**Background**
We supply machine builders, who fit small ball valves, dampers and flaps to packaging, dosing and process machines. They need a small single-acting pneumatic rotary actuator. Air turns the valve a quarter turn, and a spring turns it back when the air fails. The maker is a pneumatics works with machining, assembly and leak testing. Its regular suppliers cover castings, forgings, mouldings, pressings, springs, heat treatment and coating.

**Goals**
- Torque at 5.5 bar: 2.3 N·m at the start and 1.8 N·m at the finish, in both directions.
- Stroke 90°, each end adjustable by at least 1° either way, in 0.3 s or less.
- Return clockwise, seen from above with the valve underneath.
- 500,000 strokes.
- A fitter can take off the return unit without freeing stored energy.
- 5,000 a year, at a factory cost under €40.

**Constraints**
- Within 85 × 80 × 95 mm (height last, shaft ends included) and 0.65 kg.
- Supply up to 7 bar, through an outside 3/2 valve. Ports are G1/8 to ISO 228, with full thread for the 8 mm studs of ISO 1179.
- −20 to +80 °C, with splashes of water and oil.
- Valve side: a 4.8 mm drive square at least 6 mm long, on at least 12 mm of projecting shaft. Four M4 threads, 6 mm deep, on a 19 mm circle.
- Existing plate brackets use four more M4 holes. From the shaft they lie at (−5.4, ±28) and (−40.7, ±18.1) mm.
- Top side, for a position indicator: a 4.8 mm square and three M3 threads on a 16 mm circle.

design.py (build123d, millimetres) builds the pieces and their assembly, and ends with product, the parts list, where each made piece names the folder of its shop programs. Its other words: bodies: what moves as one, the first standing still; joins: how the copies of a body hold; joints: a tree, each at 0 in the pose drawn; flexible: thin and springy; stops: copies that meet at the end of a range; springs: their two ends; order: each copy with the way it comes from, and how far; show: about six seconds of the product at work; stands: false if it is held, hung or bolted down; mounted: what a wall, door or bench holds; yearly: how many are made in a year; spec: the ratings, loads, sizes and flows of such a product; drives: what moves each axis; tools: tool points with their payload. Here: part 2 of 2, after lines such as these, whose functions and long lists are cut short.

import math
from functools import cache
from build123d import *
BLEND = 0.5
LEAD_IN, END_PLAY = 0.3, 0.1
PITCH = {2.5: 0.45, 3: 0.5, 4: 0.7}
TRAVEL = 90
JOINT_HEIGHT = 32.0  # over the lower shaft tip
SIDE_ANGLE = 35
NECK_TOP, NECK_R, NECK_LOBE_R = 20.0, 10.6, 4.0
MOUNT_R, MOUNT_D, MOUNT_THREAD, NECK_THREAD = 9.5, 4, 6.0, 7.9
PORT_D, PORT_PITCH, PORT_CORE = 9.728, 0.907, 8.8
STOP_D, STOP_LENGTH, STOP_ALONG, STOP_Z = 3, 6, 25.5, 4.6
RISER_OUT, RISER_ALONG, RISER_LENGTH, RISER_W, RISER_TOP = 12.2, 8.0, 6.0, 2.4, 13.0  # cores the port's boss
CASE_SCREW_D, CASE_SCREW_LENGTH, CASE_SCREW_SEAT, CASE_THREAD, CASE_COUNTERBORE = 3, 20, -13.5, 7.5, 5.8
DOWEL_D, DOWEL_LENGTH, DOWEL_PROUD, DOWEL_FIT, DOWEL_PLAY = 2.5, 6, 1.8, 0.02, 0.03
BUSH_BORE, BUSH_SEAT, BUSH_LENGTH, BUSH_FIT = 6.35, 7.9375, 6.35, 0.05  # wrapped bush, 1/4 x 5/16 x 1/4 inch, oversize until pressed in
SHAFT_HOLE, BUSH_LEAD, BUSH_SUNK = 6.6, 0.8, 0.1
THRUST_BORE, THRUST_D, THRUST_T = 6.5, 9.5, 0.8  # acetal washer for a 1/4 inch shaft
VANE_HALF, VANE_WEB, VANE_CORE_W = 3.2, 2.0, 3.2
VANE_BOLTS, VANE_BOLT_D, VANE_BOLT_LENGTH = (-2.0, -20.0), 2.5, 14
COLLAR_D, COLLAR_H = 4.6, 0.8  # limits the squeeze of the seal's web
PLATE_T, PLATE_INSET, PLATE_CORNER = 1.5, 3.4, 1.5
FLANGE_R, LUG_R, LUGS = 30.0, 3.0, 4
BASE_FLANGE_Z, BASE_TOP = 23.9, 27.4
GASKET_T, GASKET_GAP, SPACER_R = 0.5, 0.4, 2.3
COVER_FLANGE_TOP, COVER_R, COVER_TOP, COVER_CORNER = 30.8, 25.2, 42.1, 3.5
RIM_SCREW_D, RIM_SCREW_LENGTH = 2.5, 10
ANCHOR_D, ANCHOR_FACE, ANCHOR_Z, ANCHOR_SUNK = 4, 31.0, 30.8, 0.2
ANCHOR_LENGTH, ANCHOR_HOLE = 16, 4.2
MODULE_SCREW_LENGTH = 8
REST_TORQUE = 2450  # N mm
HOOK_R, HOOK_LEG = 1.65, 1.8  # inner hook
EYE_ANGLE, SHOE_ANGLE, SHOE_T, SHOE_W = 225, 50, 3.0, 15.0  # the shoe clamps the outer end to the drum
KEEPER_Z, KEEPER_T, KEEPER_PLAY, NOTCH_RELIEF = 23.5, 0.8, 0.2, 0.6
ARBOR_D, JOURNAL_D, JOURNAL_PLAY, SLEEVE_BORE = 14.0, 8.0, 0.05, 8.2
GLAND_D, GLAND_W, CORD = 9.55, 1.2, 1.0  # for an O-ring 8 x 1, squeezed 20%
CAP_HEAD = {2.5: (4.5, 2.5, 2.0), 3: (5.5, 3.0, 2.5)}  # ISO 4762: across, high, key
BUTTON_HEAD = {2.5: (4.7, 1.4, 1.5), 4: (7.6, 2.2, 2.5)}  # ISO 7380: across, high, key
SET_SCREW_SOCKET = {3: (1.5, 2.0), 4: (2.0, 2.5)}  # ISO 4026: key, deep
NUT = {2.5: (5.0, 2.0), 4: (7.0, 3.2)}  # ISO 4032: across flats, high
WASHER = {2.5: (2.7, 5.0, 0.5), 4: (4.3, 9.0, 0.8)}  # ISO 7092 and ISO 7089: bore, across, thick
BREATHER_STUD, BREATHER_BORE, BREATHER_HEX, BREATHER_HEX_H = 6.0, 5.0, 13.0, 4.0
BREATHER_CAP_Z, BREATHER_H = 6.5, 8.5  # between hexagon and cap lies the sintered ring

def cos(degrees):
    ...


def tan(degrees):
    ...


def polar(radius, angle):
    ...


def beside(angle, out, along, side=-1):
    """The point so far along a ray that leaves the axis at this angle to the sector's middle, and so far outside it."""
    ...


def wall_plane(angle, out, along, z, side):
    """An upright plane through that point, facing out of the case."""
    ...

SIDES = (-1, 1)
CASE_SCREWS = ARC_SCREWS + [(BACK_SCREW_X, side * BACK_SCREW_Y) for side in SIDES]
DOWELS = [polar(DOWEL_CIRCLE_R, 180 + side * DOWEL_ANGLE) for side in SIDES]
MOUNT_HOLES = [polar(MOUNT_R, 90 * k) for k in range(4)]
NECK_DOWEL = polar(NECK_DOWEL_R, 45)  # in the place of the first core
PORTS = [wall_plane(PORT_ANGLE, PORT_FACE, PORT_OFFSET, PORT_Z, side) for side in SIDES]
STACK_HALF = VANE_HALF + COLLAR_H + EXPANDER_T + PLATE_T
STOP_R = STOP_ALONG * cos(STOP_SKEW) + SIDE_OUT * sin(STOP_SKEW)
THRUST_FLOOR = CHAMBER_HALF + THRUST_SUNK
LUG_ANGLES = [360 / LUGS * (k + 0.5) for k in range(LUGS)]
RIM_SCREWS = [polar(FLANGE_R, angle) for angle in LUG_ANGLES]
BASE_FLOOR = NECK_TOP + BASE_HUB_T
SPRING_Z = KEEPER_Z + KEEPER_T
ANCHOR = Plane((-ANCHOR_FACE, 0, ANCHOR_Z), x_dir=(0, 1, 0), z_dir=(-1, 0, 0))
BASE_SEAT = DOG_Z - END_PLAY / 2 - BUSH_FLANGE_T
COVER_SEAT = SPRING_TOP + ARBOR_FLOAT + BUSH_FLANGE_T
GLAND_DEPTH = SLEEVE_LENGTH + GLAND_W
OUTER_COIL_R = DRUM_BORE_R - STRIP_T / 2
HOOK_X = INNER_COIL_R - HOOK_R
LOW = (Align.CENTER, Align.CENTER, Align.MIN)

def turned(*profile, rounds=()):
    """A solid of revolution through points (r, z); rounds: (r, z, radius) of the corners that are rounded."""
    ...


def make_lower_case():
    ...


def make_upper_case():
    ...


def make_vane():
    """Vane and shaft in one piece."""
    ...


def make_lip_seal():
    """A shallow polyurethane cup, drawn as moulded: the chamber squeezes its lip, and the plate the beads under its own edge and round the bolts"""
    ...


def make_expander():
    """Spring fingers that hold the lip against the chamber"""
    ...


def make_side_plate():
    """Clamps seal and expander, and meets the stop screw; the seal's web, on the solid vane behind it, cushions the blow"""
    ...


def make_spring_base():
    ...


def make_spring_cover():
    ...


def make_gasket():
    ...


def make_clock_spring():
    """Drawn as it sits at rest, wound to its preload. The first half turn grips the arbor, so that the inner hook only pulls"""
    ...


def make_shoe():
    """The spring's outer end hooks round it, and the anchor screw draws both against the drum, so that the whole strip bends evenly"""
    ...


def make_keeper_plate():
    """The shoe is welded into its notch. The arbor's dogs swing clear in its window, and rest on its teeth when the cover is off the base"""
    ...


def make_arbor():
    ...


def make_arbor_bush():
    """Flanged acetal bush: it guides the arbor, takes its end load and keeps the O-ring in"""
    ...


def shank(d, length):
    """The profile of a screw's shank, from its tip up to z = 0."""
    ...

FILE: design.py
def socketed(solid, key, top, depth):
    with BuildPart() as screw:
        add(solid)
        with BuildSketch(Plane.XY.offset(top)):
            RegularPolygon(key / 2, 6, major_radius=False)
        extrude(amount=-depth, mode=Mode.SUBTRACT)
    return screw.part


def cap_screw(d, length):
    across, high, key = CAP_HEAD[d]
    r, edge = across / 2, high / 10
    return socketed(turned(*shank(d, length), (r, 0), (r, high - edge), (r - edge, high), (0, high)), key, high, 0.55 * high)


def button_screw(d, length):
    across, high, key = BUTTON_HEAD[d]
    r = across / 2
    with BuildPart() as blank:
        with BuildSketch(Plane.XZ):
            with BuildLine():
                Polyline((0.4 * r, high), (0, high), *shank(d, length), (r, 0), (r, 0.15 * high))
                ThreePointArc((r, 0.15 * high), (0.75 * r, 0.66 * high), (0.4 * r, high))
            make_face()
        revolve(axis=Axis.Z)
    return socketed(blank.part, key, high, 0.6 * high)


def set_screw(d, length):
    key, deep = SET_SCREW_SOCKET[d]
    return socketed(turned(*shank(d, length), (0, 0)), key, 0, deep)


def hex_nut(d):
    flats, high = NUT[d]
    r, corner = flats / 2, flats / 2 / cos(30) + 0.1
    edge = (corner - r) * tan(35)
    with BuildPart() as nut:
        with BuildSketch():
            RegularPolygon(r, 6, major_radius=False)
        extrude(amount=high)
        add(turned((d / 2, 0), (r - 0.05, 0), (corner, edge), (corner, high - edge), (r - 0.05, high), (d / 2, high)), mode=Mode.INTERSECT)
    return nut.part


def ring(inside, across, high):
    with BuildPart() as tube:
        Cylinder(across / 2, high, align=LOW)
        Hole(inside / 2)
    return tube.part


def make_shaft_bush():
    inside, outside, lead = BUSH_BORE / 2, (BUSH_SEAT + BUSH_FIT) / 2, BUSH_LEAD * tan(20)
    return turned((inside, 0.1), (inside + 0.1, 0), (outside - lead, 0), (outside, BUSH_LEAD), (outside, BUSH_LENGTH - BUSH_LEAD),
                  (outside - lead, BUSH_LENGTH), (inside + 0.1, BUSH_LENGTH), (inside, BUSH_LENGTH - 0.1))


def make_dowel():
    with BuildPart() as dowel:
        Cylinder(DOWEL_D / 2, DOWEL_LENGTH, align=LOW)
        chamfer(dowel.edges().filter_by(GeomType.CIRCLE), DOWEL_D / 10)
    return dowel.part


def make_o_ring():
    with BuildPart() as o_ring:
        Torus((JOURNAL_D + CORD) / 2, CORD / 2)
    return o_ring.part


def make_breather():
    """It seats at z = 0. Air passes the sintered ring under the cap, which sheds splashes"""
    cap = BREATHER_HEX / 2 - LEAD_IN  # a socket passes over it
    with BuildPart() as breather:
        add(turned(*shank(PORT_D, BREATHER_STUD)[:-1], (PORT_D / 2, BREATHER_CAP_Z), (cap, BREATHER_CAP_Z),
                   (cap, BREATHER_H - BLEND), (cap - BLEND, BREATHER_H), (0, BREATHER_H)))
        with BuildSketch():
            RegularPolygon(BREATHER_HEX / 2, 6, major_radius=False)
        extrude(amount=BREATHER_HEX_H)
        with Locations((0, 0, -BREATHER_STUD)):
            Cylinder(BREATHER_BORE / 2, BREATHER_STUD + BREATHER_CAP_Z, align=LOW, mode=Mode.SUBTRACT)
    return breather.part


# ---------------------------------------------------------------- assembly

CASE = Pos(0, 0, JOINT_HEIGHT)
SHAFT = CASE * Rot(0, 0, -TRAVEL / 2)  # vented: the spring holds the vane on its rest stop
KEEPER = CASE * Pos(0, 0, KEEPER_Z) * Rot(0, 0, 180)
FLIP = Rot(180, 0, 0)
VANE_FACES = [SHAFT * Rot(-side * 90, 0, 0) for side in (1, -1)]  # the face that takes the air, then the idle one
STOPS = [CASE * wall_plane(TRAVEL / 2, STACK_HALF + STOP_LENGTH, STOP_R, STOP_Z, side).location for side in (1, -1)]
BREATHER = CASE * PORTS[0].location  # the port on the -y side

if __name__ == "__main__":
    lip_seal, expander, side_plate = make_lip_seal(), make_expander(), make_side_plate()
    shaft_bush, arbor_bush, dowel, o_ring = make_shaft_bush(), make_arbor_bush(), make_dowel(), make_o_ring()
    case_screw, rim_screw = cap_screw(CASE_SCREW_D, CASE_SCREW_LENGTH), cap_screw(RIM_SCREW_D, RIM_SCREW_LENGTH)
    vane_bolt, module_screw = button_screw(VANE_BOLT_D, VANE_BOLT_LENGTH), button_screw(MOUNT_D, MODULE_SCREW_LENGTH)
    stop_screw, small_nut, rim_washer = set_screw(STOP_D, STOP_LENGTH), hex_nut(RIM_SCREW_D), ring(*WASHER[RIM_SCREW_D])
    thrust_washer, anchor = ring(THRUST_BORE, THRUST_D, THRUST_T), CASE * ANCHOR.location
    assembly = Compound(children=[
        CASE * make_lower_case(),  # Lower case-1
        CASE * make_upper_case(),  # Upper case-1
        *[CASE * turn * Pos(0, 0, THRUST_FLOOR + BUSH_SUNK) * shaft_bush for turn in (FLIP, Rot())],  # Shaft bush
        *[CASE * turn * Pos(0, 0, THRUST_FLOOR - THRUST_T) * thrust_washer for turn in (FLIP, Rot())],  # Thrust washer
        *[CASE * Pos(seat) * Pos(0, 0, DOWEL_PROUD - DOWEL_LENGTH) * dowel for seat in (*DOWELS, (*NECK_DOWEL, NECK_TOP))],  # Dowel
        *[CASE * Pos(x, y, CASE_SCREW_SEAT) * FLIP * case_screw for x, y in CASE_SCREWS],  # Case screw
        *[place * stop_screw for place in STOPS],  # Stop screw
        BREATHER * make_breather(),  # Breather-1
        SHAFT * make_vane(),  # Vane-1
        *[face * Pos(0, 0, VANE_HALF) * lip_seal for face in VANE_FACES],  # Lip seal
        *[face * Pos(0, 0, VANE_HALF + COLLAR_H) * expander for face in VANE_FACES],  # Expander
        *[face * Pos(0, 0, STACK_HALF - PLATE_T) * side_plate for face in VANE_FACES],  # Side plate
        *[VANE_FACES[0] * Pos(x, 0, STACK_HALF) * vane_bolt for x in VANE_BOLTS],  # Vane bolt
        *[VANE_FACES[1] * Pos(x, 0, STACK_HALF) * small_nut for x in VANE_BOLTS],  # Vane nut
        CASE * make_spring_base(),  # Spring base-1
        *[CASE * Pos(x, y, BASE_FLOOR) * module_screw for x, y in MOUNT_HOLES],  # Module screw
        CASE * Pos(0, 0, BASE_SEAT - GLAND_DEPTH + CORD / 2) * o_ring,  # O-ring-1
        CASE * Pos(0, 0, COVER_SEAT + GLAND_DEPTH - CORD / 2) * o_ring,  # O-ring-2
        CASE * Pos(0, 0, BASE_SEAT) * arbor_bush,  # Arbor bush-1
        CASE * Pos(0, 0, COVER_SEAT) * FLIP * arbor_bush,  # Arbor bush-2
        SHAFT * make_arbor(),  # Arbor-1
        SHAFT * Pos(0, 0, SPRING_Z) * make_clock_spring(),  # Clock spring-1
        KEEPER * make_keeper_plate(),  # Keeper plate-1
        KEEPER * make_shoe(),  # Spring shoe-1
        CASE * Pos(0, 0, BASE_TOP + (GASKET_GAP - GASKET_T) / 2) * make_gasket(),  # Gasket-1
        CASE * make_spring_cover(),  # Spring cover-1
        anchor * Pos(0, 0, WASHER[ANCHOR_D][2] + NUT[ANCHOR_D][1] - ANCHOR_SUNK) * set_screw(ANCHOR_D, ANCHOR_LENGTH),  # Anchor screw-1
        anchor * ring(*WASHER[ANCHOR_D]),  # Anchor washer-1
        anchor * Pos(0, 0, WASHER[ANCHOR_D][2]) * Rot(0, 0, 20) * hex_nut(ANCHOR_D),  # Anchor nut-1
        *[CASE * Pos(x, y, COVER_FLANGE_TOP) * rim_washer for x, y in RIM_SCREWS],  # Rim washer
        *[CASE * Pos(x, y, COVER_FLANGE_TOP + WASHER[RIM_SCREW_D][2]) * rim_screw for x, y in RIM_SCREWS],  # Rim screw
        *[CASE * Rot(0, 0, angle - 90) * Pos(0, FLANGE_R, BASE_FLANGE_Z) * FLIP * small_nut for angle in LUG_ANGLES],  # Rim nut
    ])


def copies(name, count):
    return [f"{name}-{k + 1}" for k in range(count)]


def spot(place, x=0.0, y=0.0, z=0.0):
    return [round(v, 3) for v in (place * Pos(x, y, z)).position]


def way(place):
    return [round(v, 5) for v in Plane(place).z_dir]


def put(names, side, travel):
    return {"put": names, "from": side, "travel": travel}


UP, DOWN = [0, 0, 1], [0, 0, -1]
YELLOW = "#d6ca10 paint"
VANE_STACK = [copy for name in ("Lip seal", "Expander", "Side plate", "Vane bolt", "Vane nut") for copy in copies(name, 2)]
LOCKED = [*zip(copies("Vane nut", 2), copies("Vane bolt", 2)), *zip(copies("Rim nut", LUGS), copies("Rim screw", LUGS)),
          *[(screw, "Upper case-1") for screw in copies("Module screw", 4)], ("Anchor screw-1", "Spring shoe-1"), ("Anchor nut-1", "Anchor screw-1"),
          ("Breather-1", "Upper case-1")]

# Supply: air at 5.5 bar (7 at most) from an outside 3/2 valve to the G1/8 port on the +y side; venting it is the stop function.
# The idle chamber breathes through the capped breather in the port on the -y side. There are no cables, boards or sensors.
# The valve's seat, 1.2 across, holds an unloaded stroke to 0.06 s or more.
# Service: back off the rest stop until the keeper plate takes the spring, and undo the rim screws. Cover, spring, arbor and keeper
# plate then lift off as one closed, wound cartridge, and the module screws lie free. With the stop left in, the cover turns about 2 degrees.
# If the valve has stuck, the locking plate from the box first ties the arbor's top square to the cover.
product = {
    "name": "Spring-return quarter-turn pneumatic vane actuator",
    "yearly": 5000,
    "pieces": {
        "Lower case": {"folder": "lower_case", "material": "zinc", "finish": YELLOW},
        "Upper case": {"folder": "upper_case", "material": "zinc", "finish": YELLOW},
        "Vane": {"folder": "vane", "material": "stainless steel 420", "finish": "stainless steel"},
        "Lip seal": {"folder": "lip_seal", "material": "TPU", "finish": "black rubber"},
        "Expander": {"folder": "expander", "material": "stainless spring steel 301", "finish": "stainless steel", "flexible": True},
        "Side plate": {"folder": "side_plate", "material": "stainless spring steel 301", "finish": "stainless steel"},
        "Spring base": {"folder": "spring_base", "material": "zinc", "finish": YELLOW},
        "Spring cover": {"folder": "spring_cover", "material": "zinc", "finish": YELLOW},
        "Gasket": {"folder": "gasket", "material": "rubber NBR", "finish": "black rubber"},
        "Clock spring": {"folder": "clock_spring", "material": "spring steel", "finish": "blackened steel"},  # phosphated and greased
        "Spring shoe": {"folder": "spring_shoe", "material": "structural steel S355", "finish": "zinc steel"},
        "Keeper plate": {"folder": "keeper_plate", "material": "structural steel S355", "finish": "zinc steel"},  # HC340LA strip
        "Arbor": {"folder": "arbor", "material": "steel C45", "finish": "zinc steel"},
        "Arbor bush": {"folder": "arbor_bush", "material": "acetal (POM)", "finish": "white plastic"},
        "Shaft bush": {"bought": "PTFE-lined wrapped plain bush 1/4 x 5/16 x 1/4 inch", "material": "bronze", "finish": "bronze", "grams": 0.9},
        "Thrust washer": {"bought": f"acetal thrust washer {THRUST_BORE} x {THRUST_D} x {THRUST_T}", "material": "acetal (POM)", "finish": "white plastic", "grams": 0.04},
        "Dowel": {"bought": f"ISO2338 {DOWEL_D}x{DOWEL_LENGTH}"},
        "Case screw": {"bought": f"ISO4762 M{CASE_SCREW_D}x{CASE_SCREW_LENGTH}", "finish": "stainless steel"},
        # The patch seals the thread and keeps its prevailing torque when the travel is reset. The end is touched in with paint
        "Stop screw": {"bought": f"set screw ISO 4026 M{STOP_D}x{STOP_LENGTH} A2 with all-round polyamide locking and sealing patch, DIN 267-28", "material": "stainless steel 304",
                       "finish": YELLOW, "grams": 0.3, "threads": [{"male": True, "d": STOP_D, "pitch": PITCH[STOP_D], "from": [0, 0, 0], "to": [0, 0, -STOP_LENGTH]}]},
        "Vane bolt": {"bought": f"ISO7380 M{VANE_BOLT_D}x{VANE_BOLT_LENGTH}", "finish": "stainless steel"},
        "Vane nut": {"bought": f"ISO4032 M{VANE_BOLT_D}", "finish": "stainless steel"},
        "Module screw": {"bought": f"ISO7380 M{MOUNT_D}x{MODULE_SCREW_LENGTH}", "finish": "stainless steel"},
        "O-ring": {"bought": f"ORING {JOURNAL_D:g}x{CORD:g}", "material": "rubber NBR"},
        "Anchor screw": {"bought": f"ISO4026 M{ANCHOR_D}x{ANCHOR_LENGTH}", "finish": "blackened steel"},
        "Anchor washer": {"bought": f"ISO7089 M{ANCHOR_D}", "finish": "stainless steel"},
        "Anchor nut": {"bought": f"ISO4032 M{ANCHOR_D}", "finish": "stainless steel"},
        "Rim screw": {"bought": f"ISO4762 M{RIM_SCREW_D}x{RIM_SCREW_LENGTH}", "finish": "stainless steel"},
        "Rim washer": {"bought": "small washer ISO 7092, 2.7 x 5 x 0.5", "material": "stainless steel 304", "finish": "stainless steel", "grams": 0.06},
        "Rim nut": {"bought": f"ISO4032 M{RIM_SCREW_D}", "finish": "stainless steel"},
        "Breather": {"bought": "G1/8 breather with a sintered bronze ring under a splash cap", "material": "bronze", "finish": "bronze", "grams": 10,
                     "threads": [{"male": True, "d": PORT_D, "pitch": PORT_PITCH, "from": [0, 0, 0], "to": [0, 0, -BREATHER_STUD]}]},
    },
    "bodies": {"case": ["Lower case-1"], "shaft": ["Vane-1", "Arbor-1", *VANE_STACK]},
    "joins": [
        ["Shaft bush-1", "Lower case-1", "press"], ["Shaft bush-2", "Upper case-1", "press"],
        *[[dowel, "Lower case-1", "press"] for dowel in copies("Dowel", 2)], ["Dowel-3", "Upper case-1", "press"],
        ["Spring shoe-1", "Keeper plate-1", "weld"],  # by laser, from below, along the notch
        ["Arbor bush-1", "Spring base-1", "press"], ["Arbor bush-2", "Spring cover-1", "press"],  # lightly: the arbor's shoulders trap their flanges
        ["Upper case-1", "Lower case-1", "glue"],  # a film of liquid gasket: the screws do the holding
        *[[bolt, "Vane-1", "glue"] for bolt in copies("Vane bolt", 2)],  # sealant fills the bore, so that no air passes the seals there
        ["Anchor washer-1", "Spring cover-1", "glue"],  # bedded in sealant against the weather
        *[[*pair, "glue"] for pair in LOCKED],  # thread locker that hand tools undo
    ],
    "joints": [{"name": "output", "type": "hinge", "on": "case", "moves": "shaft", "at": spot(CASE), "axis": UP,
                "range": [0, TRAVEL]}],  # as set at the works; the stop screws give 86 to 95 degrees
    "stops": [{"joint": "output", "at": 0, "between": ["Side plate-1", "Stop screw-1"]},
              {"joint": "output", "at": TRAVEL, "between": ["Side plate-2", "Stop screw-2"]}],
    "springs": [{"copy": "Clock spring-1", "from": ["case", spot(SHAFT, *polar(OUTER_COIL_R, EYE_ANGLE), ANCHOR_Z)],
                 "to": ["shaft", spot(SHAFT, HOOK_X - HOOK_LEG, HOOK_R, ANCHOR_Z)]}],
    # Both case halves make the cylinder, and air drives one way only. Peak and rated are the start and finish torques that both strokes reach, and the speed is an estimate
    "drives": [{"joint": "output", "by": ["Lower case-1", "Vane-1"], "rated": 1.8, "peak": 2.3, "speed": 300, "brake": False}],
    "tools": [{"on": "Vane-1", "at": [0, 0, 0], "payload_kg": 0}],  # the load is no weight but a torque of 1.8 N m
    "order": [
        {"put": ["Lower case-1"]},
        put(["Shaft bush-1", *copies("Dowel", 2)], UP, 20),
        put(["Thrust washer-1"], UP, 15),
        {"group": "vane", "steps": [
            {"put": ["Vane-1"]},
            *[put([f"{name}-{k + 1}"], way(face), 10) for k, face in enumerate(VANE_FACES) for name in ("Lip seal", "Expander", "Side plate")],
            put(copies("Vane bolt", 2), way(VANE_FACES[0]), 20),
            put(copies("Vane nut", 2), way(VANE_FACES[1]), 8)]},
        put(["@vane"], UP, 40),  # both halves of the chamber and both lips are first coated with 1 g of lithium grease with MoS2, NLGI 2
        put(["Thrust washer-2"], UP, 25),
        {"group": "upper half", "steps": [{"put": ["Upper case-1"]}, put(["Shaft bush-2"], DOWN, 20), put(["Dowel-3"], UP, 10)]},
        put(["@upper half"], UP, 35),
        put(copies("Case screw", 5), DOWN, 30),
        {"group": "base", "steps": [{"put": ["Spring base-1"]}, put(["O-ring-1"], UP, 10), put(["Arbor bush-1"], UP, 10)]},
        put(["@base"], UP, 15),
        put(copies("Module screw", 4), UP, 18),
        put(["Gasket-1"], UP, 15),
        # The greased spring is hooked over the shoe while it is free, with no wall round it. With its dogs just over the plate,
        # a guarded winder turns the arbor 550 degrees to preset the strip, lets it back to 310 and lowers the dogs into the window.
        {"group": "wound spring", "steps": [
            {"put": ["Keeper plate-1"]},
            put(["Spring shoe-1"], UP, 5),
            put(["Clock spring-1"], UP, 20),
            put(["Arbor-1"], UP, 25)]},
        {"group": "cartridge", "steps": [
            {"put": ["Spring cover-1"]},
            *[put([copy], DOWN, 20) for copy in ("O-ring-2", "Arbor bush-2")],
            put(["@wound spring"], DOWN, 32),
            put(["Anchor screw-1"], [-1, 0, 0], 18),
            put(["Anchor washer-1"], [-1, 0, 0], 8),
            put(["Anchor nut-1"], [-1, 0, 0], 8)]},
        put(["@cartridge"], UP, 20),  # the vane lies on its pad, so that square and lugs line up with no torque on them
        put(copies("Rim washer", LUGS), UP, 15),
        put(copies("Rim screw", LUGS), UP, 22),
        put(copies("Rim nut", LUGS), DOWN, 4),  # each is held up to its lug while the screw is turned
        *[put([f"Stop screw-{k + 1}"], way(place), 12) for k, place in enumerate(STOPS)],  # the rest stop lifts the dogs off the keeper plate
        put(["Breather-1"], way(BREATHER), 12),
    ],
    "show": [{"move": {"output": TRAVEL}, "seconds": 1.8}, {"move": {"output": 0}, "seconds": 1.2},
             {"move": {"output": TRAVEL}, "seconds": 1.8}, {"move": {"output": 0}, "seconds": 1.2}],
    "stands": False,
    "mounted": ["Lower case-1"],
    "spec": {
        "grams": 570,
        "mates": [["Upper case-1", "G1/8"], ["Lower case-1", f"PCD {2 * MOUNT_R:g}"], ["Lower case-1", f"M{MOUNT_D}"]],
        "loads": [{"joint": "output", "newton_metres": REST_TORQUE / 1000}, {"in": "Upper case-1", "bar": 7}, {"in": "Lower case-1", "bar": 7}],
        "flows": [{"of": "air", "bar": bar, "in": spot(CASE * port.location, z=-1), "out": spot(CASE, *beside(SIDE_ANGLE, RISER_OUT, 2 * RISER_ALONG, side)), "bore": 2}
                  for side, port, bar in zip(SIDES, PORTS, (0, 7))],
        "work": [{"drive": "output", "by": "fluid", "out": "output", "travel": TRAVEL, "newtons": 1800, "rated": 5100}],  # rated: the bare vane unit at 5.5 bar
    },
}
